**To:** chamber design
**From:** engineering manager, etch products
**Subject:** kick-off, magnetically enhanced plasma etch chamber on a wheeled transport frame

Customers with 200 mm cluster tools need an oxide etch chamber that we deliver on its own frame, ready to dock. Plan for 200 a year.

**Process**
- Wafers are 200 mm across and 0.725 mm thick. Nothing may touch or shade the front face.
- The supply is 1,200 W at 13.56 MHz, into 50 ohms.
- A magnetic field lies parallel to the wafer, at least 30 gauss at its centre, and turns slowly.
- Gases are CHF3, CF4, argon and oxygen. Hold 10 to 200 mTorr at 100 sccm.
- By-products settle on cool metal. Keep the path from chamber to high-vacuum pump at 70 °C or more.

**Docking**
- The mainframe takes four M10 screws on 274 x 90 mm, centred on the wafer slot, 712 mm above the floor.
- The robot needs 210 x 28 mm clear through the slot, and the wafer raised at least 15 mm from its seat.

**Safety**
- A shut slot must stay shut without air, with the chamber vented and the mainframe under vacuum.
- If power fails, the way to the high-vacuum pump must shut.
- If a fast-turning part seizes, nothing may come loose.
- Opening the chamber must cut RF and gas.

**Transport and service**
- With everything shut, the unit rolls through an opening 1.1 m wide and 1.1 m high, castors turned any way. It weighs under 200 kg.
- Parts that the plasma wears come out from above while the chamber is docked. Whatever opens for this stays open unaided.

The RF generator, other power supplies, backing pump, gas panel and chillers stand in separate racks. Compressed air at 0.5 MPa, cooling water, helium and 24 V are available.

# The design

### Loads hidden in the brief

Vacuum sets most of the forces. A lid sealed at a radius of 158 mm carries π × 158² × 0.101 = 7.9 kN. A door sealed round 229 x 39 mm sees about 900 N, and with the chamber vented that force pushes it open.

The docking joint carries the whole chamber, roughly 115 kg without its frame. With the centre of mass about 0.26 m out, the moment is 290 N m. The three upper M6 screws of the slit housing, 106 mm above its tipping edge, take 0.9 kN each, or 46 MPa.

A seizing pump rotor is the worst shock: 0.001 kg m² at 5,030 rad/s, stopped in 5 ms, gives 1,000 N m.

### Finding room for the pump

The obvious place for the pump is under the wafer, on the chamber's axis. But the RF feed and wafer lift are there already and end 388 mm above the floor. Throttle, gate and pump need another 308 mm, which leaves 80 mm, below the frame's underside at 100 mm.

So an 88 x 44 mm port in the chamber floor leads forward to a pump 172 mm off the axis. The bottom housing then stands beside the throttle and gate, and the pump comes off from the frame's open front. The price is a longer, narrower path: the throttle bore is 80 mm, though the pump inlet is 100 mm.

### Turning a field around a wafer slot

A rotating ring of permanent magnets would need no current. At wafer height, though, it would have to cross the slot's tunnel, which is 238 mm wide. Four fixed coils avoid that, driven in two pairs by sine and cosine currents. The rear coil's opening is 240 mm wide and slips over the tunnel.

This decides the body's shape: an octagon 364 mm across flats, with a 300 mm bore and a flat face for each coil. With 220 turns at 12 A peak, a mean loop of 275 x 179 mm gives 19 G at 201 mm, so a pair gives 38 G. Each coil makes 8.5² × 0.68 = 49 W cold, and about 58 W warm. Thermal switches drop the magnet driver at 75 °C.

### Holding the wafer from behind

A clamp ring would touch the front face. The wafer therefore lies on a 196 mm electrostatic chuck, a copper electrode between polyimide films. At 1,000 V across the 0.125 mm upper film, the pull is ½ε₀(3.4 × 1,000 / 0.000125)² = 3.3 kPa, or 25 Torr. Helium at 8 Torr behind the wafer carries the heat and stays well below that.

The chuck sits on a 6061 pedestal, screwed to a water-cooled base. The pedestal's screws lie under the quartz edge ring, so a worn chuck lifts out from above. The coolant channel is closed by a brazed cover, so no rubber seal separates water from vacuum. A 20 mm alumina ring insulates the live cathode from the body.

Four alumina pins lift the wafer by 18 mm. Their air cylinder only pushes, through a PEEK coupling, so it neither twists the bellows nor carries RF.

### Closures that hold without air

An air cylinder alone would let the slot open when the air fails. The door is therefore worked by a crank and link that rest 3° past dead centre. An eccentric pin sets the door 0.1 mm off its seat, which squeezes the 3.53 mm seal by 0.75 mm, or 21%.

The gate above the pump needs a long stroke and a firm squeeze. A plate sliding on its seat would scrape the seal. Here a carriage takes the plate 1.8 mm above the seat, and four 10 mm links then press it straight down and pass their dead centre.

A spring-return pilot shuts the gate on loss of power, with air from a 0.25 L reservoir. After filling 0.14 L of cylinder, the reservoir is at 0.28 MPa gauge, which gives about 350 N on the 40 mm piston. The links need an estimated 230 N.

### A pump without oil

Oil or grease would reach the wafer and suffer from the gases. The turbopump's rotor runs in magnetic bearings at 48,000 rpm, with dry ball bearings to catch it. Its blades are 7075. At the root, ρω²(r₂² − r₁²)/2 with radii of 65.8 and 41 mm gives 94 MPa.

Eight M8 bolts hold the pump's flange. Preloaded to 8 kN, they resist about 700 N m by friction; beyond that they bear the seizure in shear at 47 MPa. Of the joints beyond it, the worst is the four M6 screws under the body. The most heavily loaded takes about 3.3 kN, or 164 MPa.

### Making 200 a year

- **Vacuum blocks** (body, lid, throttle, pump stack) are milled or turned from 6061-T6. A casting would save chips, but machining the seal grooves could open its pores into the vacuum. Pockets get corner radii that a cutter can reach.
- **Gate housing and pump casing** are machined from 304L. Vacuum pipes are 316L tube, bent and welded into sockets.
- **Rotor blades** are flat and open at the tip, so that a cutter reaches their roots.
- **Shroud and match box** are cut and bent from 5052 sheet, with inside bends of one thickness. The match box has a conductive coat instead of anodising, because RF returns through it.
- **Frame** is welded mainly from 50.8 mm square steel tube. Its slotted plate repeats the mainframe's screw pattern.

Bought parts include seals, KF clamps, vacuum capacitors, steppers, small air cylinders, the helium controller, ball bearings, torque hinges, switches and castors.

### Order of assembly

1. Weld the frame and fit the castors.
2. Build the door into its housing and hang the coils on the body. Join the two and bolt them to the frame.
3. Build the lift into the cathode base. Lower it onto the insulator and fasten it from below, then fit the pedestal from above.
4. Add the bottom housing, liners, quartz rings, lid and shroud.
5. Fit the door drive, set its eccentric pin and close its guard. Add the RF match, then the bottom housing's floor with the lift cylinder.
6. Bolt on the stack, throttle and gate, then the pump.
7. Add valves, gauges, hoses and the remaining wiring. Test for leaks and try the interlocks.

### Check against the brief

What must still be changed or agreed below is due before release. None of these changes is in the model yet: it still lacks hinges that let the liners out, the dowels under the pump's motor column, the door switch in series with the lid's, and the pump's temperature switch.

- **Free front face:** met. The edge ring's pocket has a radius of 100.5 mm, outside the wafer.
- **RF power:** the match is to be tested into real plasma.
- **Field:** met by calculation, 38 G at the wafer's centre against 30.
- **Pressure:** to be tested. At 10 mTorr, 100 sccm needs 127 L/s net. The pump is estimated at 300 L/s, before losses in the liner slots, port and throttle. These have to be worked out; if they leave less than 127 L/s, port and throttle must be widened.
- **Exhaust at 70 °C:** to be tested. Two heaters hold the throttle body at 80 °C; the gate next to the cooled pump will be cooler, and so may the stack under the cooled body. Both temperatures have to be worked out; a part below 70 °C needs its own heater.
- **Docking:** met, once the chamber is moved from its frame to the mainframe. The screws lie on 274 x 90 mm, 712 mm up. The slot is 223 mm wide, with 31.7 mm clear above the open door's seal, for the robot's 210 x 28 mm. The wafer rises 18 mm, of which 15 are needed.
- **Slot shut without air:** to be tested. Under pressure the door springs, and the seal's top run may keep only 13 to 15% squeeze. If it leaks there, door and shaft must be stiffened.
- **Gate on power failure:** to be tested; the margin rests on the links' friction. If it proves too thin, the reservoir must grow.
- **Seizure:** missed inside the pump. If the rotor jams in its blades, the screws from the casing up to the body hold by calculation. If it jams on its motor column instead, the full torque puts 7.2 kN on each of the column's four M4 screws, which would shear inside the pump. The casing must then contain the fragments, which is to be tested. Dowels between column and pump base must take the 1,000 N m off these screws. Their number, size and places have to be worked out, clear of the screws, the leads' way and the exhaust. Eight of 5 mm on the screws' circle would take 1,000 / (8 × 0.0345) = 3.6 kN each, or 185 MPa.
- **Opening cuts RF and gas:** missed for the slot's door; met for the lid, once the host wires in the interlock relay. Switches report both a tilted and a raised lid. The slot's door is not in that chain: its switches only report to the host, which must cut RF and gas itself. The switch for the shut door must be wired in series with the lid's, so that the relay drops when either opens. For this the interface board's circuit has to be worked out anew: the door must still report truly while the lid is open, and the magnet driver's contactor must not switch with every wafer.
- **Transport:** met. The unit is about 990 mm wide with castors turned out, and 975 mm high; the opening has 1,100 mm each way.
- **Mass:** about 170 kg estimated, to be weighed.
- **Service:** missed for both liners and for the small quartz window, which comes out from the front; met for the rest. The engineering manager, who set this need, must agree that it may be changed from there, with the chamber still docked; otherwise it too must come out from above. The upper liner is 92.5 mm high, but meets the open lid, which leans over the bore, after rising about 25 mm. The hinges' place and stop have to be worked out anew to clear it. The lower liner, 299.4 mm across, cannot pass the upper one's 292 mm bore, so it is held in until the upper one comes out. The rings and pedestal come out from above, and the gas plate comes off the open lid. The lid, about 7.5 kg, needs 13 N m at most; its hinges hold 16 N m and stop it at 75°.
- **Volume:** the processes suit 200 a year; cost has not been worked out.

Three more points stay open. If all 1,200 W reached the wafer, the 0.3 mm of polyimide alone would cost about 100 K, so wafer temperature needs early tests, and thinner films if it is too high. Dumping the helium takes an estimated 6 s per wafer. The seats of the catch bearings may loosen above 75 °C, so the pump's cooling water must run whenever the stack is hot. Protection against failed water is still missed: the pump must get a temperature switch that then cuts the stack heaters and has the motor brake the rotor in time, while the magnetic bearings still carry it. The switch's place and wiring have to be worked out, and its setting has to be found by test. At the motor's rated 0.06 N m the rotor needs 0.001 × 5,030 / 0.06 = 84 s to stop, and the setting must leave it that long.

design.py (build123d, millimetres) builds the pieces and their assembly, and ends with product, the parts list, where each made piece names the folder of its shop programs. Its other words: bodies: what moves as one, the first standing still; joins: how the copies of a body hold; joints: a tree, each at 0 in the pose drawn; after: joints that move first; holds_by: the pair that keeps a setting, or hand, or load; stops: copies that meet at the end of a range; loops: pins that close a linkage; springs: their two ends; cables: drawn only; order: each copy with the way it comes from, and how far; show: about six seconds of the product at work; along: threaded on before the wire is fixed; yearly: how many are made in a year; spec: the ratings, loads, sizes and flows of such a product; drives: what moves each axis; tools: tool points with their payload; harnesses: wires and cables with their ends, holds and runs, cut to length; fills: oil, gas, sand, potting or vacuum in a vessel, not drawn. Part 1 of 10:

FILE: design.py
"""Magnetically enhanced plasma etch chamber for 200 mm wafers, on its transport frame."""

from collections import namedtuple
from functools import cache
from math import cos, pi, radians, sin, sqrt, tan

from build123d import *


X, Y, Z, O = Vector(1, 0, 0), Vector(0, 1, 0), Vector(0, 0, 1), Vector(0, 0, 0)
BOTH = (-1, 1)
THIN, THICK = 1.9, 3.04  # the two sheet gauges

# Transport frame
TUBE, TUBE_WALL, TUBE_R, WELD_VENT = 50.8, 3, 4, 4
FRAME_X, FRAME_REAR = 28, 298  # its middle, and the rear rails' front face
FRAME_W, FRAME_D, FRAME_Z0, FRAME_Z1 = 812.8, 787.4, 100, 900  # between the posts
FOOT_T, UPRIGHT_X = 12.7, 60
MOUNT_T, MOUNT_W, MOUNT_H, MOUNT_TAB = 19.05, 316, 150, 116
WHEEL_D, WHEEL_W, CASTOR_TRAIL = 75, 28, 25

# Chamber body; heights count from its underside
BODY_Z, BODY_H, FLAT, BORE_R, FLOOR_T, FLOOR_HOLE_R = 590, 175, 182, 150, 22, 61
SLIT_Z, SLIT_W, SLIT_H, SLIT_R = 122, 223, 33, 4  # slit 200 low
SNOUT_W, SNOUT_Y, SNOUT_Z = 238, 226, 62
PORT_W, PORT_D, PORT_Y, PORT_R = 88, 44, -124, 20  # pumping port
WALL_CHANNEL_R, WALL_CHANNEL_Z, WALL_CHANNEL_D, WALL_PLUG_Y, PLUG_SPOT_D, WALL_PORT_D = 158, 38, 6, 92, 12, 8
HOIST_Z, HOIST_STUD, BODY_EDGE = 130, 14, 0.5
WINDOW_Z, WINDOW_D, WINDOW_T, WINDOW_SEAT, WINDOW_SCREW_X, SIGHT_D = 132, 25, 4, 4.15, 20, 16
GAUGE_PORT_X, GAUGE_Z, GAUGE_SCREW_X, GAUGE_PORT_D = 20, 163, 12, 8
STACK_SCREWS = [(s * x, y) for s in BOTH for x, y in ((92, -145), (70, -99))]
LINER_R, LINER_WALL, LINER_LIP_R, LINER_SPLIT, LINER_FLOOR, LINER_SCREW_R = 149.7, 3.7, 153, 60, 28, 126
LINER_LIP_T, LINER_PLAY, LINER_SLOT = 3, 0.3, (14, 5.6)

# Slit valve; its origin is the middle of the slit in the snout's end face
HOUSING_W, HOUSING_H, HOUSING_FLOOR = 300, 130, 8
HOUSING_D, HOUSING_GRIP, FACET_SLIT = FRAME_REAR - SNOUT_Y, 37, (236, 46)  # the open door lies within the housing; slit 200
DOOR_ROOM_X, DOOR_ROOM_Z, DOOR_ROOM_R = 123, (-40, 32), 10
DOOR_W, DOOR_T, DOOR_GAP, DOOR_SHAFT_Y, DOOR_SHAFT_Z, DOOR_FLAT = 239, 7.1, 0.1, 19, -27, 3.8
DOOR_LIP_T, DOOR_LIPS_Z, DOOR_SLOT_Z, DOOR_RIB_T, DOOR_RIB_Z = 5, (3, -6), 8.2, 3.5, 6.5
DOOR_SCREWS_X, DOOR_SEAL_X, DOOR_END_THREAD = [45 * (k - 2.5) for k in range(6)], 130, 18
DOOR_SHAFT_D, DOOR_BUSH_BORE, DOOR_BUSH_D, DOOR_BUSH_L, DOOR_BUSH_SEAT = 15.8, 15.875, 20, 18, 11.5
HOUSING_SCREWS, HOUSING_DOWELS = [(x, z) for x in (-100, 0, 100) for z in (-52, 46)], [(s * 60, -52) for s in BOTH]
MOUNT_SCREWS = [(a * 137, b * 45) for a in BOTH for b in BOTH]

# The door's toggle; places are (y, z) from the door's shaft, those on the actuator from the crank's axis
LEVER_R, CRANK_R, LINK_L, OVER_CENTRE, CRANK_SWING = 24, 17, 80, 3, 180
ARM_T, LINK_T, LINK_PLAY, LINK_EYE_D, PINION_D, PINION_KEY, LEVER_PIN_D = 12, 6.35, 0.5, 8.03, 10, (3, 1.3), 6
TOGGLE_GAP, TOGGLE_BUSH, CRANK_W, CRANK_BRIDGE_Y, CRANK_PIN_D, WASHER_T = 30, (12, 10.02, 6), 29.5, 11, 8, 1.6
LEVER_BRIDGE, LEVER_EYE_R, ECCENTRIC, ECCENTRIC_SLOT, SETTING_HOLE_D = 6.3, 9.5, 0.4, (1.6, 2), 7
TOGGLE_GUARD_T, TOGGLE_GUARD_GAP, TOGGLE_GUARD_SCREWS = 1.21, 1.5, [(9, 36), (9, -40)]
ACTUATOR_PLATE_T, PLATE_Y, PLATE_TOP, PLATE_SCREWS = 6.35, (-16, 35), 42, [(-6, 31), (25, 33), (-6, -26)]
ACTUATOR_L, ACTUATOR_FOOT, ACTUATOR_SCREWS = 46, -75, [(y, s * 32) for y in (-22, 7) for s in BOTH]
ACTUATOR_PORTS = [(-ACTUATOR_L, -19, -55), (-ACTUATOR_L, 5, 22)]

# Lid; heights count from its underside
LID_R, LID_T, LID_FLAT, LID_EDGE, LID_OPEN = 176, 25, 168, 1, 75
HINGE_X, HINGE_Y, HINGE_FOOT_X, HINGE_LEAF_Y, HINGE_LEAF_T, WAVE_WASHER = 94, 174, 19.5, (-62, -44), 6, ((4.2, 6.5), 0.2, 3)
LATCH_R, LATCH_H, LATCH_D, LATCH_FINGER, LATCH_BORE, LATCH_PIN_R, LATCH_SLOT_H = 186, 33, 16, (32, 12), 8.1, 7, 3.5
LATCH_RAMP, LATCH_RAMP_ANGLE, LATCH_RAMP_X, LATCH_PLAY, LATCH_PIN, LATCH_PIN_SEAT = 3, 30, 12, 0.5, (4, 10), 7
LATCHES = ((-112.5, 45), (-67.5, -45))  # bearing from the chamber's axis, and that of the stop pin
GAS_PLATE_R, GAS_PLATE_T, GAS_SCREW_R, GAS_HOLE_D, PLENUM_R, PLENUM_H = 135, 3.42, 128, 0.7, 118, 4
GAS_UP, GAS_DOWN, GAS_D = (-166.5, -25), (-108, -25), 3.5
NOZZLE_D, NOZZLE_L, NOZZLE_SEAL_Z, NOZZLE_SPRING_D, NOZZLE_SPRING_WIRE, NOZZLE_SPRING_L = 10.1, 14, -9, 9, 1.2, 12
LID_SWITCH_AT, LID_SWITCH_THREAD, LID_SWITCH_HEAD = (0, -169.5), 24, 3
RF_GASKET_R, CAN_GASKET_R, RF_GASKET_D, RF_GROOVE = 162, 83.6, 1.6, (2.2, 1.2)
FEED_X, FEED_Y, FEED_H, FEED_WAY_D, FEED_SCREWS = (-177, -97), (-62, 41), 24, 4.8, [(-120, -38), (-156, -8)]
CHEEK_X, CHEEK_T, CHEEK_H, CHEEK_HOLE = (-151, -97), 12.7, 33, (-140, 13)
POST_AT, GUARD_AT, GUARD, GUARD_WALL, GUARD_L = (-107, -54), (-93, 21), 44.45, 3, 30
GUARD_SCREWS, INTERLOCK_SCREWS = [(15, -8), (-15, 9)], [(-7, -8), (-7, 8)]
POST_STUD = 18
EARTH_BLOCK_AT, EARTH_BLOCK, EARTH_BLOCK_H, LID_SENSOR_AT = (-95, -110), 44.45, 20, (122, -60)

# Cathode and wafer lift; the lift's heights count from the cathode base's underside
CATHODE_R, INSULATOR_H, BASE_H, PEDESTAL_H, PEDESTAL_STEP = 108, 20, 40, 27.4, 18
CHUCK_R, CHUCK_T, ELECTRODE_T, CHUCK_FILM_T, SLEEVE_R = 98, 0.125, 0.3, 0.175, 113  # wafer chuck 200
CHUCK_EYE_D, CHUCK_SLOT_W, CHUCK_SLOTS_R, CHUCK_SLOT_ARC, CHUCK_MARGIN, CHUCK_PLAY = 8, 1.5, (62, 86), 70, 2, 0.2
CATHODE_SCREW_R, PEDESTAL_SCREW_R, PEDESTAL_GRIP, WELL_SCREW_R, SCREW_BUSH_HOLE = 72.5, 103, 13, 26, 10
SCREW_WELL_D, SCREW_WELL_H, SCREW_CUP_BORE, SCREW_CUP_FLOOR, SCREW_CAP_T, DISC_SPRING = 19, 16, 13, 3, 3.2, (12.5, 6.2, 1.5)
COOLANT_R, OUTER_COOLANT_R, CHANNEL, FEED_HOLE_D, HELIUM_WAY_D = 53.5, 75, 11, 7, 6
CHANNEL_H, CHANNEL_COVER_RS, CHANNEL_COVER_T, HELIUM_HOLE_H = 9, (43.5, 85), 3, 18
HELIUM_SLANT_D, HELIUM_SLANT_L, HELIUM_SPOT_D, HELIUM_SPOT_L, HELIUM_AIM_R = 5, 19, 7, 9, 33
FEED_TUBE_D, FEED_TUBE_BORE, FEED_SOCKET, FEED_PLAY, FEED_SEAL_Z = 12, 5.5, 12.5, 0.5, 5
CAPILLARY_SEAT_D, CAPILLARY_PRESS, CAPILLARY_L, CAPILLARY_BORE, CAPILLARY_PITCH = 6, 0.06, 60, 0.9, 1.1
FEED_NUT_D, FEED_NUT_FLATS, FEED_NUT_L, FEED_NUT_COLLAR, FEED_NUT_THREAD, FEED_STUD = 19.05, 17, 22, 6, 11, 7.5
CHUCK_PIN_D, CHUCK_PIN_Z, PIN_SLEEVE_D, PIN_SLEEVE_Z, SOCKET_NOSE_D, SOCKET_WAY_D, PIN_RELIEF = 1.5, 27, 3.5, 34, 6, 6.4, (8, 13)
CHUCK_SOCKET_D, CHUCK_SOCKET_L, CHUCK_SOCKET_STUD, SPIDER_T, SPIDER_GRIP, SPIDER_THREAD = 10, 37, 7, 8, 3.8, 9
BUSH_BORE, BUSH_D, BUSH_L, LIFT_NECK_D, COLLAR_T, VENT_FLAT, VENT_FLAT_Z = 9.5, 14, 10, 8.5, 3, 4.35, (-112, -62)
LIFT_BELLOWS, LIFT_SPRING_D, LIFT_SPRING_WIRE = (29, 12), 24, 2.4
LIFT, PIN_SINK, PIN_R, PIN_D, PIN_L, SPIDER_W, CAVITY_PLAY, CAVITY_Z = 18, 0.5, 35, 3, 54.5, 8, 1.5, 11
WELL_L, LIFT_BELLOWS_L, LIFT_SPRING_L, COUPLING_Z, COUPLING_SEAT, COUPLING_THREAD = 72, 45, 60, -128, -10, 14.5
COUPLING_L, COUPLING_SOCKET, LIFT_WAY_D = 30, (11, 8), 12
CAN_R, CAN_H, CAN_SCREW_R, CAN_PAD, CYLINDER_PITCH = 81, 150, 90, 86, 25.5
CAN_BORE_R, CAN_FLANGE_R, CAN_FLANGE_T, BELT_R, BELT_Z, CAN_FLOOR_T, FLOOR_SCREW_R = 77, 98, 8, 90, -86, 7.94, 83.5
LIFT_PORTS = [(0, 18, z) for z in (-45, -8)]
RF_ROD_X, RF_ROD_D, RF_ROD_THREAD, STRAP_T, STRAP_W, STRAP_END, STRAP_LAP = -52, 11.112, 10, 1.52, 19, -119, 16
RF_HOLE_Z, RF_HOLE_D, RF_SCREWS = 474, 30, [(a * 20, b * 20) for a in BOTH for b in BOTH]

# The chuck's RF filter under the housing's floor, and the interface board under the body; the z of both points down
FILTER_Y, FILTER_BOX, FILTER_ROOM, FILTER_H, FILTER_SCREW = 50, (84, 52), (66, 46), 28, (37.5, 19)
FILTER_BOARD, FILTER_BOARD_Y, FILTER_BOARD_HOLES, SPACER_H = (62, 32), 5, [(-26.5, 11.5), (26.5, 11.5), (0, -11.5)], 6
LEAD_HOLE, LEAD_HOLE_D, HV_JACK_AT = (-20, -17), 6, (16, 20)
INTERFACE_AT, INTERFACE_BOARD, INTERFACE_HOLES, PILLARS_H = (142, 35), (76, 110), [(s * 29, y) for s in BOTH for y in (-32, 45)], (8, 20)
BOARD_T, HOST_PLUG_Y = 1.6, 6.5
HEADERS = {"Lid": (31.5, -1, 1), "Coils": (5.5, -1, 3), "Valves": (-26, -1, 5), "Door": (18.5, -1, 2), "Lift": (-7.5, -1, 2), "Helium": (-13, 1, 3)}  # x, edge, columns
MAGNET_SOCKET_AT, SOCKET_BRACKET_SCREWS, EARTH_STUD_AT = (-165, 85, -27), [(-148, 73), (-148, 97)], (-112, 128)
BODY_TIES, SNOUT_TIE = {"left front": (-125, -70, 90), "left back": (-125, 25, 90), "back left": (-40, 174, 0), "back right": (50, 174, 0)}, (166, 96)  # x, y, turn; y, z
LID_TIES = {"fork": (0, 66, 0), "lid middle": (0, 92, 0), "lid edge": (116, 108, 90)}

# Magnet coils and shroud
COIL_W, COIL_H, COIL_T, COIL_BUILD, COIL_EYE_R, COIL_Z = 310, 214, 38, 35, 8, 109
CLEAT_X, CLEAT_SCREW, CLEAT_W, CLEAT_LIP, PAD_T, PAD_SQUEEZE, REST_SCREW = 55, 15, 25, 16, 3, 1, 6
COIL_ENDS, COIL_SWITCH_AT, COIL_LEAD_AT = (-1, 1, 1, -1), (-35, 27), (-59, 15)  # the end of each coil that carries them
SHROUD_X, SHROUD_Y, SHROUD_CORNER, SHROUD_Z, SHROUD_H, SHROUD_SEAM = 237, 235, 268, 585, 225, 125
OPENING_R, RIM_FLANGE, CAP_Y, CAP_T = 206, 54, 182, 4.76
BRACKET_W, BRACKET_SCREW_Z, WALL_SCREWS_Z, RIM_SCREW, CAP_SCREW = 38, 22, (73, 210), (214, 14), (255, 14)
BRACKET_NECK_W, BRACKET_NECK_Z, BRACKET_SCREW_Y, EDGE_GUARD, EDGE_GUARD_BACK = 30, 45, 8, (24, 9, 7), 3
PANEL_W, PANEL_Z = 238, 72
PANEL_STUDS, GROMMET_HOLE, GROMMET_BORE, GROMMET_LIP = [(s * 110, z) for s in BOTH for z in (82, 208)], 12, 9, 2

# Pump stack; its x runs along the gate's stroke
PUMP_Y, PUMP_TURN, PUMP_BORE = -172, -106, 100
STACK_X, STACK_Y, STACK_R, STACK_H, STACK_PAD_T, STACK_ROOM, STACK_FLOOR, STACK_LEDGE = 70, 74, 15, 38, 12, 27, 6, 32
TIE_BOLTS = [(a * 40, b * 67) for a in BOTH for b in BOTH]
THROTTLE_H, THROTTLE_AXIS, THROTTLE_BORE, DISC_T, DISC_SCREW_X = 54, 33, 80, THIN, 20
THROTTLE_BUSH_D, THROTTLE_BEARING, THROTTLE_JOURNAL_D, THROTTLE_SHAFT_D, THROTTLE_FAR, HEATER_HOLE, HEATER_PROUD = 10, (19, 16), 10.006, 9.9, 52, 6.4, 2
MOUNT_L, MOUNT_SCREW_Y, HEATER_Y, HEATER_Z, HEATER_D, HEATER_L, HEATER_SCREW_X = 30, 25.5, 52, 22, 6.35, 76, 52
NEMA, NEMA_L, NEMA_PITCH, NEMA_PILOT = 42, 38, 31, 22  # NEMA 17
MOUNT_LIP_D, KEY_HOLE_D, SOCKET_BORE, HEATER_ROOM, MOTOR_MOUNT_W = 17, 10, 25, 46, 62
HEATER_BOX_SCREWS, SOCKET_BOX_SCREWS, PAD_SCREW_AT = [(36.5, 40), (36.5, 8)], [(-40.5, 41.5), (-40.5, 8.5)], (41, 72.5)
HEATER_BOX_L, HEATER_BOX_H, THERMOSTAT_AT, SOCKET_BOX_L, SOCKET_AT, SOCKET_PITCH = 50, 46, (23, 52), 65, (-60, 25), 24.6
WIRE_WAY_L, WIRE_WAY_Z, WIRE_WAY_D, HEATER_EARTH_AT, LOCK_WASHER_T, LUG_T = 118, 14.8, 6, (65, 12), 0.5, 0.8
HEATER_INSERT, MAGNET_INSERT = (24, 3, 60), (19, 7, 180)  # mouth, pins, bearing of the key
GATE_H, GATE_ROOM, GATE_ROOM_R, GATE_COVER_T, GATE_STROKE, GATE_AXIS, GATE_NOSE = 32, 25, 57.5, 14, 112, 14, 178
GATE_COVER_SCREWS = [(x, s * y) for s in BOTH for x, y in ((110, 67), (170, 30))]
GATE_R, GATE_T, GATE_GAP, GATE_RAIL_L, GATE_RAIL_Y, GATE_RAIL_TOP, GATE_LUG_X, GATE_LUG_W, GATE_LUG_TOP = 56, 5.6, 0.05, 60, (28.3, 39), 14.5, (9, 21), 16, 18.5
TOGGLE_L, TOGGLE_SWING, GATE_LINK_W, GATE_LINK_T, GATE_BUSH, GATE_PIN, GATE_PIN_X, GATE_PLAY = 10, 35, 8.4, THICK, (5.5, 4.03, 3), (4, 14), 25, 0.2
CARRIAGE_X, CARRIAGE_W, CARRIAGE_NOSE_W, CARRIAGE_Z, ROLLER, BUMPER_D, BUMPER_SEAT, BUMPER_Z = (-33, 55), 56, 26, (8.2, 24), (10, 4, 4), 4, 6, 9
GATE_SPRING_D, GATE_SPRING_WIRE, GATE_SPRING_SEAT, GATE_SPRING_WAY, GATE_SPRING_SLOT_X, BUMPER_BOSS = 5.6, 0.7, (6, 3), 6.8, 34, (10, 13.5)
GATE_TAPER_X, GATE_NOSE_Y, GATE_EDGE = 128, 34, 1

# The gate's air cylinder; x counts from the nose of the gate body
RAM_D, RAM_HEAD_L, RAM_CAP_X, RAM_L, RAM_SCALLOP, RAM_SCALLOP_R = 50.8, 44, 202, 223, (6, 39), 6.4
RAM_SWITCHES, SWITCH_SCREW_Z, RAM_CAP_SCREWS, RAM_CAP_SUNK = ((28, 12), (212.5, 16)), 9, [(4, s * 12.5) for s in BOTH], (13, 6.5)  # switches: x and flat
RAM_BORE, RAM_MOUTH, RAM_MOUTH_X, RAM_FACE_X, RAM_SEAL_X, RAM_PLAY = 40, 42, 53, 59, 56, 0.12
RAM_ROD_D, RAM_ROD_WAY, RAM_STUD, RAM_BUSH_PROUD, RAM_GLAND, RAM_VENT_X = 10, 10.4, 12, 4, 3.5, 14
RAM_PISTON_L, RAM_PISTON_LAND, RAM_MAGNET, RAM_KEY_HOLE = 13, (1, 8), (30, 20, 4), (2.5, 7)
RAM_SCREWS, RAM_DOG_X, RAM_DOG_LEAN, RAM_DOG = [(a * 20, b * 6) for a in BOTH for b in BOTH], 48.5, 30, (3.5, 2.5)
RAM_AIR_WAY, RAM_AIR_D, RAM_PORT_X, RAM_PORT_SPOT = (-5, -10), 3.5, 181, (9, 0.5)
PILOT_FLAT, PILOT_FOOT_T, PILOT_SCREW_Z, PILOT_EXHAUST, PILOT_LEAD = 10, 6, 17.5, (-3, -25, 14), (65, -68, 0)
PILOT_INLET, PILOT_OUTLET = (-2, -38, -14), (13, -27, -14)

# Turbopump; heights count from the underside of its base, x runs along the exhaust
TURBO_Z, TURBO_TURN, TURBO_R, TURBO_FLANGE_R, TURBO_BASE_R, TURBO_SCREW_R = 250, -36, 76, 80, 70, 75.5
DECK_Z, CASING_Z, STAGE_Z, HUB_R, TIP_R = 52, 60, 74, 38, 65.8
COLUMN_BORE_R, COLUMN_H, COLUMN_SCREW_R, PUMP_COVER_SCREW_R, HUB_SEAT = 24, 84, 34.5, 38, 139
HUB_SPIGOT, HUB_SHRINK, HUB_CROWN, ROTOR_THREAD, CASING_GAP = (10, 17), 0.035, (12, 21), 15, 0.3  # the gap lets the casing clamp the stators
TRIM_HOLES, TRIM_R, TRIM_DEPTH = 8, 19, 6
TOUCHDOWN, TOUCHDOWN_GAP, LANDING_D, COLUMN_ROOF, COLUMN_PILOT, PILOT_PLAY = (21, 12, 5), 0.15, 14.5, 76, (60, 3), 0.015
TOUCHDOWN_PRESS = 0.022  # on the diameter; the aluminium seats still grip when the pump is hot
COVER_SPIGOT_H, THRUST_R, THRUST_HUB_D, THRUST_HUB_Z = 7, 20, 18, 9
SHRINK = 0.12  # on the radius; at full speed the discs outgrow the hub by 0.1
STATOR_R, SHAFT_D, JOURNAL_D, AIR_GAP = COLUMN_BORE_R - 0.05, 20, 24, 0.3
MOTOR_Z, MOTOR_L, MOTOR_STACK, MAGNET_L = 90, 32, 24, 26
Poles = namedtuple("Poles", "offset stack build board_side")
BEARING_POLES, SENSOR_POLES = Poles(24, 8.4, 3, 1), Poles(34.95, 2.1, 1.5, -1)  # each above and below the motor
COIL_BOARD_RS, COIL_BOARD_T, COIL_TAIL, COIL_TAIL_Y = (13, 23.8), 1.2, (1.8, 0.6, 0.4), 1.3
POLE_COUNT, POLE_W, YOKE_R, POLE_COIL_RS, SLOT_LINER = 8, 4, 20.4, (13, 19.6), 0.1
THRUST_Z, THRUST_T, POT_H, POT_BORE_R, POT_GROOVE_RS, POT_GROOVE_H, POT_LEAD_D = 22.3, 5, 15, 10.5, (13, 18.5), 12, 4
Row = namedtuple("Row", "blades lean chord height thick pitch")
INLET_ROW, MIDDLE_ROW, OUTLET_ROW = Row(30, 45, 8, 5.5, 1, 13), Row(24, 35, 10, 5.5, 1, 13), Row(36, 22, 9, 2.5, 0.8, 6.5)  # steep for speed, flat for compression
OUTLET_STAGES = 6  # with these, nitrogen is compressed about a million times
EXHAUST_Z, WATER_X, WATER_Z, WATER_FLAT = 30, (0, 21), 12, 63
INLET_RECESS, INLET_FLANGE_D, INLET_FLANGE_T, INLET_BOLT_R, INLET_BOLT_COUNT = (102, 4.5), 165, 12, 72.5, 8  # ISO-F100 flange
INLET_SEAL_ROOM_D, INLET_RING_SEAT = 121, 6.4
EXHAUST_D, EXHAUST_DROP_D, WATER_WAYS, WATER_PLUG_SPOT, PUMP_SOCKET_D, LEAD_WAYS = 32, 24, (7, 6), 10, 18, (10, 13)
WATER_CROSS, PUMP_SOCKET_Z, LEAD_GROOVE_R, LEAD_GROOVE_D, LEAD_GROOVE_L = -47, 33, 25, 8, 73
LEAD_WAY_X, PURGE_Y, PURGE_Z, PURGE_SPOT_D, PURGE_D = -28, 58, 36, 20, 5

# Roughing line and gauges
KF = {25: (40, 26.2, 25.4), 40: (55, 41.2, 38.1)}  # flange, recess and tube
KF_GAP, KF_BORE, WELD_SOCKET = 3.9, 22, 6
RISER_AT, RISER_TOP, ROUGH_PORT_Z, ROUGH_PORT_D, FOOT_SCREW_Y = (104, -7), 719, 16, 18, 19.5
ROUGH_Z, ROUGH_TURN, BRANCH_L, ROUGH_NOSE, ROUGH_SIDE = 646, -104, 33, 43, 54
BACKING_R, BACKING_NOSE, BACKING_SIDE, SPOOL_LEAN, SPOOL_L, SPOOL_NECK, SPOOL_BRANCH, SPOOL_SEAT = 194, 86, 65, 22, 115, 66, 36, 9
VALVE_R, VALVE_BORE_R, VALVE_SEAT, BONNET_Z, VALVE_CAP_Z, VALVE_TOP, VALVE_SCREW_R, VALVE_STROKE = 33, 25, -24, 28, 60, 98, 29.3, 12
VALVE_SEAM, BACKING_SEAM_Z = (1.5, 0.4), -53  # wide, deep
POPPET_TOP, VALVE_BELLOWS_L, VALVE_SPRING_L, PISTON_Z, AIR_PORT_Z = -16, 38, 56, 72, 68.5
VALVE_PORTS, VALVE_PORT_SEAT, VALVE_VENT, SPRING_ROOM_R = {25: KF_BORE, 40: 35}, 26.5, 2, 10.5
VALVE_BELLOWS, VALVE_SPRING_D, VALVE_SPRING_WIRE, STEM_D, STEM_SEAT, STAKE_LIP, STEM_SOCKET, STEM_STUD = (38, 26), 20, 3, 7.938, 14.5, 1, (8, 4), 7.5
FORELINE_TURN, FORELINE_STUB, FORELINE_RUN, FORELINE_END, FORELINE_BEND, PIPE_WALL = 78, 50, 440, 41, 40, 1.7
STAY_RUN, STAY_W, STAY_T, SADDLE_SCREW_X, SADDLE_W, SADDLE_T = 385, 32, 6.35, 24, 16, 1.5
HOSE_BOW, HOSE_LEADS, HOSE_D, HOSE_PITCH, HOSE_CUFF = (190, -270, 605), (88, 78), 33, 6.5, 18
GAUGE_AT, GAUGE_TURN, GAUGE_TUBE_D, GAUGE_TUBE_SEAT, GAUGE_TUBE_BORE, GAUGE_BEND = (46, -286), 120, 9.525, 9.6, 7.5, 24
LINE_D, LINE_WALL, FITTING, FITTING_SEAT, RISER_SEAT = 6.35, 0.9, 12, 3.5, 9
GASKET_T, SMALL_GASKET, LARGE_GASKET, SMALL_NUT_DEPTH, LARGE_NUT_DEPTH = 0.7, (11.9, 5.6), (19.8, 11.2), 12.7, 14.2  # face seals 1/4 and 1/2
SWITCH_LINE_Z, SWITCH_X, SWITCH_Y, SWITCH_DROP = 587, (70, 110), -340, 37
HELIUM_LINE_Z, HELIUM_X, HELIUM_Z, CONTROLLER_Y = 628, 103, 529, -180
HELIUM_SCREW_X, HELIUM_SCREWS_Y = 136, (-110, -82)
HELIUM_OUTLET, DUMP_AIR_Z = (0, 90, -13), 58
GLAND_NUT_L, LINE_GLAND_L, LINE_GLAND_SEAT, HELIUM_LOOP_Z, LINE_BEND, NUT_STANDOFF = 20.6, 32, 5, 345, 19, 11
MANIFOLD_Y, MANIFOLD_H, MANIFOLD_FOOT, MANIFOLD_SCREW_X, MANIFOLD_PORTS_X = 125, 40, 6, 48, range(-35, 36, 10)
AIR_INLET, ELBOW_MOUTH, HOSE_TIES_Y = (-20, 20, -10), (17.5, 0, 9.5), {"back": 130, "front": 20}
AIR_THROUGH, RESERVOIR_AT, RESERVOIR_D, RESERVOIR_L, RESERVOIR_AXIS, RESERVOIR_SCREW_Y, RESERVOIR_FOOT_T = (-41, -12, -11), (-84, 92), 58, 108, 32, 36, 2

# Manometer; heights count from the mouth of its nut
MANOMETER_Z, MANOMETER_R, MANOMETER_CAN, MANOMETER_WALL, MANOMETER_EDGE, MANOMETER_SCREW_TURN = 33, 41, (70, 144), 1.21, 2.5, 75
MANOMETER_NUT, MANOMETER_TUBE, GLAND_HEAD_L, GLAND_L = (27, 22.4), (12.7, 10.3), 4.5, 38.1  # face seal 1/2 female
MANOMETER_COLLAR, PLUG_X, TRIMMERS, TRIMMER_HOLE, HEAT_LAMP_AT, HEAT_LAMP_HOLE = (38, 7), 5, {"zero": (26, -14), "span": (17, -24)}, 4, (-25, 12), 3
D_SUB_FLANGE, D_SUB_SHELL, D_SUB_SCREW_X, D_SUB_H, SCREW_LOCK_H = (39.1, 12.5), (26, 9), 16.66, 6.2, 4.8  # D-sub 15
MANOMETER_FLOOR_T, MANOMETER_PILLAR_R, MANOMETER_PILLAR_H, MANOMETER_BOARD_R, CAPSULE_Z = 10, 34.5, 55, 39, 98

# The manometer's capsule; heights count from the underside of its diaphragm
CAPSULE_R, DIAPHRAGM_R, DIAPHRAGM_T, CAPSULE_BASE_H, CAPSULE_STUB_L, CAPSULE_BORE_R, CAPSULE_COVER_T, CAPSULE_SPIGOT = 28.5, 25, 0.3, 8, 5, 27, 3, 1.5
BAFFLE_Z, BAFFLE_T, BAFFLE_ROOM, BAFFLE_SLOT_R, BAFFLE_SLOT = -2.5, 0.61, (22, -4.5), 19, (14, 2.5)
ELECTRODE_GAP, FOIL_T, CENTRE_ELECTRODE_R, RING_ELECTRODE_RS, ELECTRODE_STEP, ELECTRODE_RIM, BRAZE_T, FOIL_STOCK = 0.1, 0.3, 11.5, (20.9, 24), 2.56, 4, 0.04, 0.08
CAPSULE_PIN_D, CAPSULE_PIN_HOLE, ELECTRODE_PINS, CAPSULE_EARTH_PIN, DISC_VENT = 1, 1.2, [(0, -9.5), (0, -22.5)], (-10, -16), (2, 16)
WAVE_SPRING_RS, WAVE_SPRING_T, WAVE_SPRING_H, WAVE_SPRING_SQUEEZE = (24, 26.5), 0.55, 2, 0.3
FEEDTHROUGH, GETTER, GETTER_AT, PINCH_TUBE, PINCH_AT, PINCH_L, PINCH_FLAT = (5, 6), (12, 8), (-11, 9), (4.76, 0.8), (11, 9), 18, 3
CAPSULE_HEATER_T, CAPSULE_HEATER_H, CAPSULE_HEATER_TURN, CAPSULE_HEATER_LUMP = 1.2, 16, 75, (3, 10, 8)

# RF match; its origin is the lower front corner next to the cathode
MATCH_Y, MATCH_Z, MATCH_W, MATCH_D, MATCH_H, MATCH_END_T = -60, 315, 140, 200, 195, 6.35
FAN, FAN_T, FAN_PITCH, FAN_X, FANS_Z = 70, 15, 61.5, -88, (63, 134)
TUNERS, STOOL_H, STOOL_FLOOR, STOOL_SCREW_R, CAPACITOR_H, MOTOR_COVER_H, JACK_Z = [(-70, 70), (-70, 142)], 36, 4, 29.5, 72, 49, 160
CHASSIS_SCREWS_X, MATCH_COVER_SCREWS_Z = (-125, -15), (25, 180)
MOTOR_COVER_INSET, MATCH_LANE_X, MATCH_LANE_Y, FAN_LEAD = 8, -22, 106, (-85, -22)
MOTOR_COVER_SCREWS = [(x, y) for x in (-115, -25) for y in (29, 181)]
LINK_W, JACK_PIN_Y, JACK_PITCH, GROUND_SCREW_Z, CAPACITOR_FOOT_T = 12, 188, 1, 55, 5
INDUCTOR_R, INDUCTOR_WIRE, INDUCTOR_TURNS, INDUCTOR_TAIL, INDUCTOR_FOOT_W = 29, 5, 4.5, 20, 32
TERMINAL_T, OUTPUT_SCREWS = 7.94, [Vector(STRAP_END + STRAP_LAP / 2, s * 4.5) for s in BOTH]
COVER_SWITCH, COVER_SWITCH_AT, COVER_SWITCH_SCREW, COVER_LEAD = (16, 10, 28), (-128, 168), 11, (-66, 22)
SENSOR_Z, SENSOR_SOCKET_X, SENSOR_BOARD, SENSOR_HOLES, SENSOR_PILLAR_H = 138, -45, (64, 32), [(a * 27, b * 11) for a in BOTH for b in BOTH], 12

# Screws: standard, thread, length
SCREWS = {
    "Mount screw": ("ISO4762", 10, 35), "Housing screw": ("ISO4762", 6, 50), "Door screw": ("ISO7380", 5, 12), "Actuator screw": ("ISO4762", 5, 16),
    "Plate screw": ("ISO4762", 6, 16), "Shaft end screw": ("ISO4762", 6, 16), "Floor screw": ("ISO4762", 4, 16), "Socket bracket screw": ("ISO4762", 4, 10),
    "Filter box screw": ("ISO4762", 3, 30), "Filter board screw": ("ISO4762", 3, 14), "Cover screw": ("ISO7380", 3, 6),
    "Cleat screw": ("ISO4762", 5, 20), "Coil rest screw": ("ISO4762", 5, 16), "Bracket screw": ("ISO4762", 5, 16), "Wall screw": ("ISO7380", 4, 8), "Rim screw": ("ISO7380", 4, 8),
    "Cap screw": ("ISO7380", 4, 14), "Window screw": ("ISO4762", 4, 16), "Liner screw": ("ISO10642", 5, 40),
    "Gas plate screw": ("ISO10642", 4, 10), "Hinge foot screw": ("ISO4762", 4, 16), "Hinge leaf screw": ("ISO4762", 5, 16), "Feed block screw": ("ISO4762", 4, 25),
    "Cheek screw": ("ISO4762", 4, 16), "Guard screw": ("ISO4762", 4, 55), "Interlock screw": ("ISO7380", 3, 8), "Earth block screw": ("ISO4762", 6, 25),
    "Cathode screw": ("ISO4762", 6, 45), "Pedestal screw": ("ISO4762", 4, 25), "Well screw": ("ISO4762", 4, 12), "Can screw": ("ISO4762", 5, 16),
    "Lift cylinder screw": ("ISO4762", 5, 60), "Stack screw": ("ISO4762", 6, 25), "Tie bolt": ("ISO4762", 6, 110), "Disc screw": ("ISO7380", 3, 6),
    "Motor screw": ("ISO4762", 3, 10), "Motor mount screw": ("ISO4762", 4, 30), "Box screw": ("ISO4762", 3, 30), "Socket screw": ("ISO7380", 3, 8),
    "Gate cover screw": ("ISO4762", 4, 20), "Limit switch screw": ("ISO4762", 3, 16), "Pilot screw": ("ISO4762", 3, 10), "Inlet bolt": ("ISO4017", 8, 20),
    "Casing screw": ("ISO4762", 5, 16), "Column screw": ("ISO4762", 4, 12), "Pump cover screw": ("ISO4762", 4, 12), "Rotor screw": ("ISO4762", 6, 16),
    "Riser screw": ("ISO4762", 4, 60), "Bonnet screw": ("ISO4762", 3, 30), "Valve cap screw": ("ISO4762", 3, 40), "Gauge screw": ("ISO4762", 4, 12),
    "Plug screw": ("ISO4762", 3, 5), "Helium screw": ("ISO4762", 4, 10), "Match screw": ("ISO4017", 5, 10), "Chassis screw": ("ISO7380", 3, 8),
    "Motor cover screw": ("ISO4017", 4, 6), "Fan screw": ("ISO7380", 4, 16), "Output screw": ("ISO4762", 4, 10), "Toggle guard screw": ("ISO7380", 4, 8),
    "Manifold screw": ("ISO4762", 4, 12), "Capacitor screw": ("ISO4762", 3, 14), "Strap screw": ("ISO4762", 5, 8),
    "Terminal screw": ("ISO4762", 6, 8), "Ground screw": ("ISO7380", 4, 14), "Heater earth screw": ("ISO4762", 4, 10), "Saddle screw": ("ISO4762", 5, 8),
    "Cylinder head screw": ("ISO4017", 4, 12), "Cylinder cap screw": ("ISO4762", 6, 25), "Cover switch screw": ("ISO7380", 3, 12), "Manometer screw": ("ISO7380", 3, 6),
    "Toggle screw": ("ISO4762", 6, 50), "Reservoir screw": ("ISO7380", 4, 8), "Spider screw": ("ISO4762", 4, 10), "Foot screw": ("ISO4762", 4, 6),
}
# Screws of one size are one piece, wherever they serve: each use with its count, in the order of the copies
SHARED_SCREWS = {
    "Screw M3x10": {"Pilot screw": 2, "Motor screw": 12},
    "Screw M3x14": {"Filter board screw": 3, "Capacitor screw": 4},
    "Screw M3x30": {"Filter box screw": 2, "Box screw": 4, "Bonnet screw": 8},
    "Screw M4x10": {"Socket bracket screw": 2, "Heater earth screw": 1, "Helium screw": 4, "Output screw": 2},
    "Screw M4x12": {"Well screw": 4, "Pump cover screw": 4, "Gauge screw": 2, "Manifold screw": 2},
    "Screw M4x16": {"Window screw": 2, "Hinge foot screw": 4, "Cheek screw": 2, "Floor screw": 4},
    "Screw M5x8": {"Strap screw": 1, "Saddle screw": 2},
    "Screw M5x16": {"Can screw": 4, "Coil rest screw": 2, "Bracket screw": 8, "Casing screw": 6},
    "Screw M6x25": {"Earth block screw": 1, "Stack screw": 4, "Cylinder cap screw": 2},
    "Screw M6x50": {"Housing screw": 6, "Toggle screw": 2},
    "Button screw M3x8": {"Interlock screw": 2, "Socket screw": 8, "Chassis screw": 12},
    "Locking screw M6x16": {"Shaft end screw": 1, "Plate screw": 1, "Rotor screw": 1},
    "Button screw M4x8": {"Toggle guard screw": 2, "Wall screw": 8, "Rim screw": 2, "Reservoir screw": 2},
    "Button screw M4x14": {"Cap screw": 2, "Ground screw": 1},
    "Set screw M5x5": {"Crank set screw": 1, "Eccentric set screw": 2, "Heater set screw": 2},
}
SCREW_USES = {use: (piece, sum(list(uses.values())[:k])) for piece, uses in SHARED_SCREWS.items() for k, use in enumerate(uses)}
VENTED = ("Liner screw", "Gas plate screw", "Pedestal screw", "Spider screw")  # they end in blind holes in the vacuum
LOCKED = ("Door screw", "Disc screw", "Rotor screw", "Shaft end screw", "Plate screw", "Spider screw", "Actuator screw", "Column screw", "Fan screw")  # by a PCTFE insert
ANODISED = ("Liner screw", "Gas plate screw")  # of aluminium, since their heads face the plasma
PITCH = {3: 0.5, 4: 0.7, 5: 0.8, 6: 1, 8: 1.25, 10: 1, 12: 1.75, 14.29: 1.411, 16: 1, 20: 1.5, 22.23: 1.814}  # M10 and M16 fine, on fittings
RELIEF, CLINCH_HOLE, DOWEL, DOWEL_SEAT, BUSH_PRESS = 2, 5.4, (5, 26), 9, 0.05
CLEARANCE = {3: 3.4, 4: 4.5, 5: 5.5, 6: 6.6, 8: 9, 10: 11}
CAP_HEAD = {3: (5.5, 2.5), 4: (7, 3), 5: (8.5, 4), 6: (10, 5), 10: (16, 8)}  # across, key
BUTTON_HEAD = {3: (5.7, 1.65, 2), 4: (7.6, 2.2, 2.5), 5: (9.5, 2.75, 3)}  # across, high, key
HEX_HEAD = {4: (7, 2.8), 5: (8, 3.5), 8: (13, 5.3)}  # flats, high
COUNTERSUNK = 2.24  # the head across, in threads

# Round seals: radius of the cord's middle (in a face) or of the bore (on a shaft or spigot), and cord
FACE_SEALS = {
    "Lid seal": (158, 3.53), "Gas seal": (3.5, 1.5), "Window seal": (10.5, 1.78), "Gauge seal": (6, 1.78), "Insulator seal": (84, 3.53),
    "Well seal": (19.5, 1.78), "Pedestal seal": (94, 2.62), "Throttle seal": (54, 2.62),
    "Gate seal": (53, 2.62), "Pump cover seal": (28, 1.78), "Riser seal": (11, 1.78), "Socket seal": (12, 1.78), "Poppet seal": (18.3, 2.62), "Inlet seal": (56, 5.3),
    "Cylinder head seal": (10.5, 1.78), "Pilot seal": (3.5, 1.5),
}
BORE_SEALS = {
    "Door shaft seal": (8, 1.78), "Shaft seal": (5.05, 1.78), "Rod seal": (7.1, 2.62), "Casing seal": (70, 2.62), "Bonnet seal": (25, 1.78),
    "Valve cap seal": (24, 1.78), "Piston seal": (24, 2.62), "Stem seal": (6.05, 2.62), "Cylinder seal": (20, 1.78), "Gate piston seal": (20, 2.62),
    "Feed seal": (FEED_TUBE_D / 2, 1.78),
}
# Seals laid in oblong grooves: length, width, corner radius, cord
LOOP_SEALS = {
    "Slit seal": (SLIT_W + 7, SLIT_H + 7, SLIT_R + 3.5, 2.62), "Facet seal": (2 * DOOR_ROOM_X + 7, DOOR_ROOM_Z[1] - DOOR_ROOM_Z[0] + 7, DOOR_ROOM_R + 3.5, 2.62),
    "Port seal": (PORT_W + 10, PORT_D + 10, PORT_R + 5, 2.62), "Gate cover seal": (GATE_STROKE + 120.6, 120.6, 60, 1.78),
    "Door seal": (SLIT_W + 6, SLIT_H + 6, SLIT_R + 3, 3.53),
}
GROOVE_DEPTH, GROOVE_WIDTH, GLAND_DEPTH = 0.76, 1.33, 0.8  # in cords
SEAL_CONE_ANGLE, SEAL_CONE_L, SEAL_CONE_RUN_OUT = 15, 2, 2.5  # lead-in of a shaft's seal, ISO 3601-2
DOVETAIL_CUTTER, DOVETAIL_ENTRY_D = (7, 55), 7.6  # across its tip, and the angle of its flank


# Places


def aim(at, way, x=None):
    """The place at a point whose z runs along way."""
    return Plane(at, x_dir=x, z_dir=way).location


def polar(r, angle, z=0):
    return Vector(r * cos(radians(angle)), r * sin(radians(angle)), z)


def circle_of(r, count, z=0, start=0):
    return [polar(r, start + 360 * k / count, z) for k in range(count)]


def square_of(pitch, z=0):
    return [Vector(a * pitch / 2, b * pitch / 2, z) for a in BOTH for b in BOTH]


def about(size, middle=0):
    return middle - size / 2, middle + size / 2


def point(place, *at):
    return (place * Pos(*at)).position


def heading(place, way):
    return point(place, *way) - place.position


# Features; each works on the piece that is being built


def rod(d, places, way, length, mode=Mode.ADD):
    with Locations(*[aim(at, way) for at in places]):
        Cylinder(d / 2, length, align=(Align.CENTER, Align.CENTER, Align.MIN), mode=mode)


def drill(d, places, way, depth):
    rod(d, places, way, depth, Mode.SUBTRACT)


def drill_point(d, at, way, angle=118):
    with Locations(aim(at, way)):
        turned([(0, 0), (d / 2, 0), (0, d / 2 / tan(radians(angle / 2)))], Mode.SUBTRACT)


def lead_in(d, at, way):
    """Eases a seal into a bore."""
    with Locations(aim(at, way)):
        turned([(0, 0), (d / 2 + 0.5, 0), (d / 2, 1.2), (0, 1.2)], Mode.SUBTRACT)


def seal_cone(d, at, way, length=SEAL_CONE_L):
    """The lead-in for a seal that rides on a shaft; its mouth is wider than the free ring."""
    with Locations(aim(at, way)):
        turned([(0, 0), (d / 2 + length * tan(radians(SEAL_CONE_ANGLE)), 0), (d / 2, length), (0, length)], Mode.SUBTRACT)


def tap(thread, places, way, depth):
    drill(thread, places, way, depth)

def clear(thread, places, way, depth, sunk=0):
    """Clearance holes, counterbored for a cap screw if sunk."""
    drill(CLEARANCE[thread], places, way, depth)
    if sunk:
        drill(CAP_HEAD[thread][0] + 1, places, way, sunk)


def countersink(thread, places, way, depth):
    clear(thread, places, way, depth)
    for at in places:
        drill_point(COUNTERSUNK * thread, at, way, 90)


def raise_sketch(sketch, span, plane=Plane.XY, mode=Mode.ADD):
    add(extrude(plane.offset(span[0]) * sketch, amount=span[1] - span[0], dir=plane.z_dir, mode=Mode.PRIVATE), mode=mode)


def block(xs, ys, zs, r=0, along="z", mode=Mode.ADD):
    """A block between limits; r rounds the edges along one axis."""
    plane, us, vs, span = {"x": (Plane.YZ, ys, zs, xs), "y": (Plane.ZX, zs, xs, ys), "z": (Plane.XY, xs, ys, zs)}[along]
    with BuildSketch() as outline:
        with Locations((sum(us) / 2, sum(vs) / 2)):
            RectangleRounded(us[1] - us[0], vs[1] - vs[0], r) if r else Rectangle(us[1] - us[0], vs[1] - vs[0])
    raise_sketch(outline.sketch, span, plane, mode)


def pocket(xs, ys, zs, r=0, along="z"):
    block(xs, ys, zs, r, along, Mode.SUBTRACT)


def prism(corners, span, r=0, plane=Plane.XY, mode=Mode.ADD):
    with BuildSketch() as outline:
        Polygon(*corners, align=None)
        if r:
            fillet(outline.vertices(), r)
    raise_sketch(outline.sketch, span, plane, mode)


def hexagon(flats, at, way, length, mode=Mode.ADD):
    with BuildSketch() as outline:
        RegularPolygon(flats / 2, 6, major_radius=False)
    raise_sketch(outline.sketch, (0, length), Plane(at, z_dir=way), mode)


def turned(profile, mode=Mode.ADD, start=0, arc=360):
    """A profile of (r, z) revolved about z."""
    with BuildSketch(Plane.XZ.rotated((0, 0, start))) as section:
        Polygon(*profile, align=None)
    add(revolve(section.sketch, Axis.Z, arc, mode=Mode.PRIVATE), mode=mode)


def ring(rs, zs, mode=Mode.ADD, start=0, arc=360):
    turned([(rs[0], zs[0]), (rs[1], zs[0]), (rs[1], zs[1]), (rs[0], zs[1])], mode, start, arc)


def folded(corners, t, span, plane=Plane.XY):
    """Sheet bent along its middle line, with an inside radius of one thickness."""
    with BuildSketch() as section:
        with BuildLine():
            FilletPolyline(*corners, radius=1.5 * t)
        trace(line_width=t)
    raise_sketch(section.sketch, span, plane)


def pipe(path, d, bore=0):
    with BuildSketch(Plane(path @ 0, z_dir=path % 0)) as section:
        Circle(d / 2)
        if bore:
            Circle(bore / 2, mode=Mode.SUBTRACT)
    add(sweep(section.sketch, path, mode=Mode.PRIVATE))


def bent(corners, r):
    with BuildLine() as path:
        FilletPolyline(*corners, radius=r)
    return path.wire()


def face_groove(name, at, out):
    """The groove of a round seal in a face that looks along out."""
    r, cord = FACE_SEALS[name]
    with Locations(aim(at, out)):
        ring(about(GROOVE_WIDTH * cord, r), (-GROOVE_DEPTH * cord, 0), Mode.SUBTRACT)


def groove_floor(name):
    return GROOVE_DEPTH * (FACE_SEALS | LOOP_SEALS)[name][-1]


def dovetail(name, z, up=1):
    """The section of a groove that keeps its seal when the joint is opened, in a face that looks up or down."""
    r, cord = FACE_SEALS[name]
    mouth, floor, deep = 0.44 * cord, 0.76 * cord, groove_floor(name)
    side = [(mouth, z), (floor, z - up * (deep - 0.4)), (floor - 0.3, z - up * deep)]
    return [(r + s * w, h) for s in BOTH for w, h in side[::-s]]


def neck(thread):
    return thread / 2 - 0.7 * PITCH[thread]


def stud(thread, root, tip):
    """The profile of a threaded end from its shoulder on: relief, thread and chamfer."""
    r, s = thread / 2, 1 if tip > root else -1
    return [(neck(thread), root), (neck(thread), root + s * RELIEF), (r, root + s * RELIEF), (r, tip - s * (r - neck(thread))), (neck(thread), tip)]


def arm(hub, eye, length, t):
    """Two round ends along x, joined by their tangents."""
    lean = (hub - eye) / length
    side = [(hub * lean, hub * sqrt(1 - lean**2)), (length + eye * lean, eye * sqrt(1 - lean**2))]
    with BuildSketch() as outline:
        with BuildLine():
            for s in BOTH:
                Line(*[(x, s * y) for x, y in side])
            for (x, y), tip in zip(side, (-hub, length + eye)):
                ThreePointArc((x, y), (tip, 0), (x, -y))
        make_face()
    raise_sketch(outline.sketch, (0, t))


def spigot_groove(name, at, way=Z):
    r, cord = BORE_SEALS[name]
    with Locations(aim(at, way)):
        ring((r - GLAND_DEPTH * cord, r), about(GROOVE_WIDTH * cord), Mode.SUBTRACT)


def loop_groove(name, at, out):
    length, width, r, cord = LOOP_SEALS[name]
    w = GROOVE_WIDTH * cord
    with BuildSketch() as track:
        RectangleRounded(length + w, width + w, r + w / 2)
        RectangleRounded(length - w, width - w, r - w / 2, mode=Mode.SUBTRACT)
    raise_sketch(track.sketch, (-GROOVE_DEPTH * cord, 0), Plane(at, x_dir=X, z_dir=out), Mode.SUBTRACT)


def undercut(name):
    """How far the lip of a milled dovetail stands over its floor."""
    return groove_floor(name) / tan(radians(DOVETAIL_CUTTER[1]))


def loop_dovetail(name, at, out):
    """An oblong groove that keeps its seal. The cutter's way in, at one end, vents it and lets a pick lift the seal."""
    length, width, r, _ = LOOP_SEALS[name]
    floor, deep, face = DOVETAIL_CUTTER[0], groove_floor(name), Plane(at, x_dir=X, z_dir=out)
    with BuildSketch(mode=Mode.PRIVATE) as track:
        RectangleRounded(length, width, r)
    path = track.wire()
    with BuildSketch(Plane(path @ 0, x_dir=Z.cross(path % 0), z_dir=path % 0), mode=Mode.PRIVATE) as section:
        Trapezoid(floor, deep, DOVETAIL_CUTTER[1], align=(Align.CENTER, Align.MAX))
    add(face * sweep(section.sketch, path, mode=Mode.PRIVATE), mode=Mode.SUBTRACT)
    drill(DOVETAIL_ENTRY_D, [face.origin + X * length / 2], -out, deep)


def seal_cup(name, at, out):
    """A recess whose undercut wall keeps a small seal by its outside."""
    r, cord = FACE_SEALS[name]
    mouth = r + cord / 3
    with Locations(aim(at, out)):
        turned([(0, 0), (mouth, 0), (mouth + undercut(name), -groove_floor(name)), (0, -groove_floor(name))], Mode.SUBTRACT)


def kf_flange(size, length, bore, tube_d=None):
    """A KF flange with its face on z = 0 and its tube toward -z."""
    outside, recess, tube = (d / 2 for d in KF[size])
    r = tube_d / 2 if tube_d else tube
    turned([(bore / 2, -length), (r, -length), (r, -3 - (outside - r) * tan(radians(15))), (outside, -3), (outside, 0), (recess, 0), (recess, -2.5), (bore / 2, -2.5)])


def tube_seat(size):
    return round(KF[size][2] + 0.1, 1)


def square_tube(length, size=TUBE, wall=TUBE_WALL, r=TUBE_R):
    block(about(size), about(size), (0, length), r)
    pocket(about(size - 2 * wall), about(size - 2 * wall), (0, length), max(r - wall, 0))


# Standard parts


@cache
def make_screw(name):
    standard, thread, length = SCREWS[name]
    with BuildPart() as screw:
        turned([(0, -length), (0.39 * thread, -length), (thread / 2, 0.11 * thread - length), (thread / 2, 0), (0, 0)])
        if standard == "ISO4762":
            head, key = CAP_HEAD[thread]
            turned([(0, 0), (head / 2, 0), (head / 2, 0.9 * thread), (0.45 * head, thread), (0, thread)])
            hexagon(key, Z * thread, -Z, 0.55 * thread, Mode.SUBTRACT)
        elif standard == "ISO10642":
            turned([(0, -COUNTERSUNK * thread / 2), (COUNTERSUNK * thread / 2, 0), (0, 0)])
            hexagon(BUTTON_HEAD[thread][2], O, -Z, 0.44 * thread, Mode.SUBTRACT)
        elif standard == "ISO7380":
            head, high, key = BUTTON_HEAD[thread]
            turned([(0, 0), (head / 2, 0), (head / 2, 0.15 * high), (0.45 * head, 0.4 * high), (0.22 * head, high), (0, high)])
            hexagon(key, Z * high, -Z, 0.6 * high, Mode.SUBTRACT)
        else:
            flats, high = HEX_HEAD[thread]
            hexagon(flats, O, Z, high)
        if name in VENTED:
            drill(1, [Z * -length], Z, length + thread)
    return screw.part


def seal_size(name):
    """Radius of the cord's middle, and the cord."""
    if name in FACE_SEALS:
        return FACE_SEALS[name]
    r, cord = BORE_SEALS[name]
    return r - GLAND_DEPTH * cord / 2, cord


@cache
def make_seal(name):
    with BuildPart() as seal:
        if name in LOOP_SEALS:
            length, width, r, cord = LOOP_SEALS[name]
            with BuildSketch(mode=Mode.PRIVATE) as track:
                RectangleRounded(length, width, r)
            pipe(track.wire(), cord)
        else:
            r, cord = seal_size(name)
            Torus(r, cord / 2)
    return seal.part


def screws(name, place, points, head_way):
    return [place * aim(at, head_way) * make_screw(name) for at in points]


def seated(name, place, at, out):
    """A seal in its groove, in a face that looks along out."""
    cord = (FACE_SEALS | LOOP_SEALS)[name][-1]
    return place * aim(at, out, X if name in LOOP_SEALS else None) * Pos(0, 0, -GROOVE_DEPTH * cord / 2) * make_seal(name)


@cache
def make_sleeve(outside, inside, length):
    """Springs, bellows, touchdown bearings and straight tubes."""
    with BuildPart() as sleeve:
        ring((inside / 2, outside / 2), (0, length))
    return sleeve.part


@cache
def make_dowel(d, length):
    with BuildPart() as dowel:
        rod(d, [O], Z, length)
        chamfer(dowel.edges().filter_by(GeomType.CIRCLE), d / 10)
    return dowel.part


@cache
def make_clinch_nut():
    with BuildPart() as nut:
        turned([(2, -0.9), (CLINCH_HOLE / 2 + 0.04, -0.9), (CLINCH_HOLE / 2 + 0.04, 0), (3.95, 0), (3.95, 2), (2, 2)])
    return nut.part


@cache
def make_shoulder_screw(length):
    with BuildPart() as screw:
        turned([(0, -10), (3, -10), (3, 0), (3.99, 0), (3.99, length), (6.5, length), (6.5, length + 5.5), (0, length + 5.5)])
        hexagon(4, Z * (length + 5.5), -Z, 3, Mode.SUBTRACT)
    return screw.part


@cache
def make_tie_mount(screwed=True):
    """The cable runs along x."""
    with BuildPart() as mount:
        block(about(10), about(10), (0, 5), 2)
        pocket(about(4), about(10), (2, 3.5))
        if screwed:
            rod(4, [O], -Z, 7)
        else:
            block(about(19), about(19), (0, 1.5), 2)
    return mount.part


# Transport frame

POST_L, UPRIGHT_L, UPRIGHT_D = FRAME_Z1 - FRAME_Z0 - FOOT_T - THICK, FRAME_Z1 - FRAME_Z0 - 2 * TUBE, TUBE - MOUNT_T


@cache
def make_post():
    with BuildPart() as post:
        square_tube(POST_L)
    return post.part


def vented_rail(length):
    with BuildPart() as rail:
        square_tube(length)
        drill(WELD_VENT, [(0, -TUBE / 2, 40)], Y, 2 * TUBE_WALL)  # weld vent
    return rail.part


@cache
def make_side_rail():
    return vented_rail(FRAME_D)


@cache
def make_cross_rail():
    return vented_rail(FRAME_W)
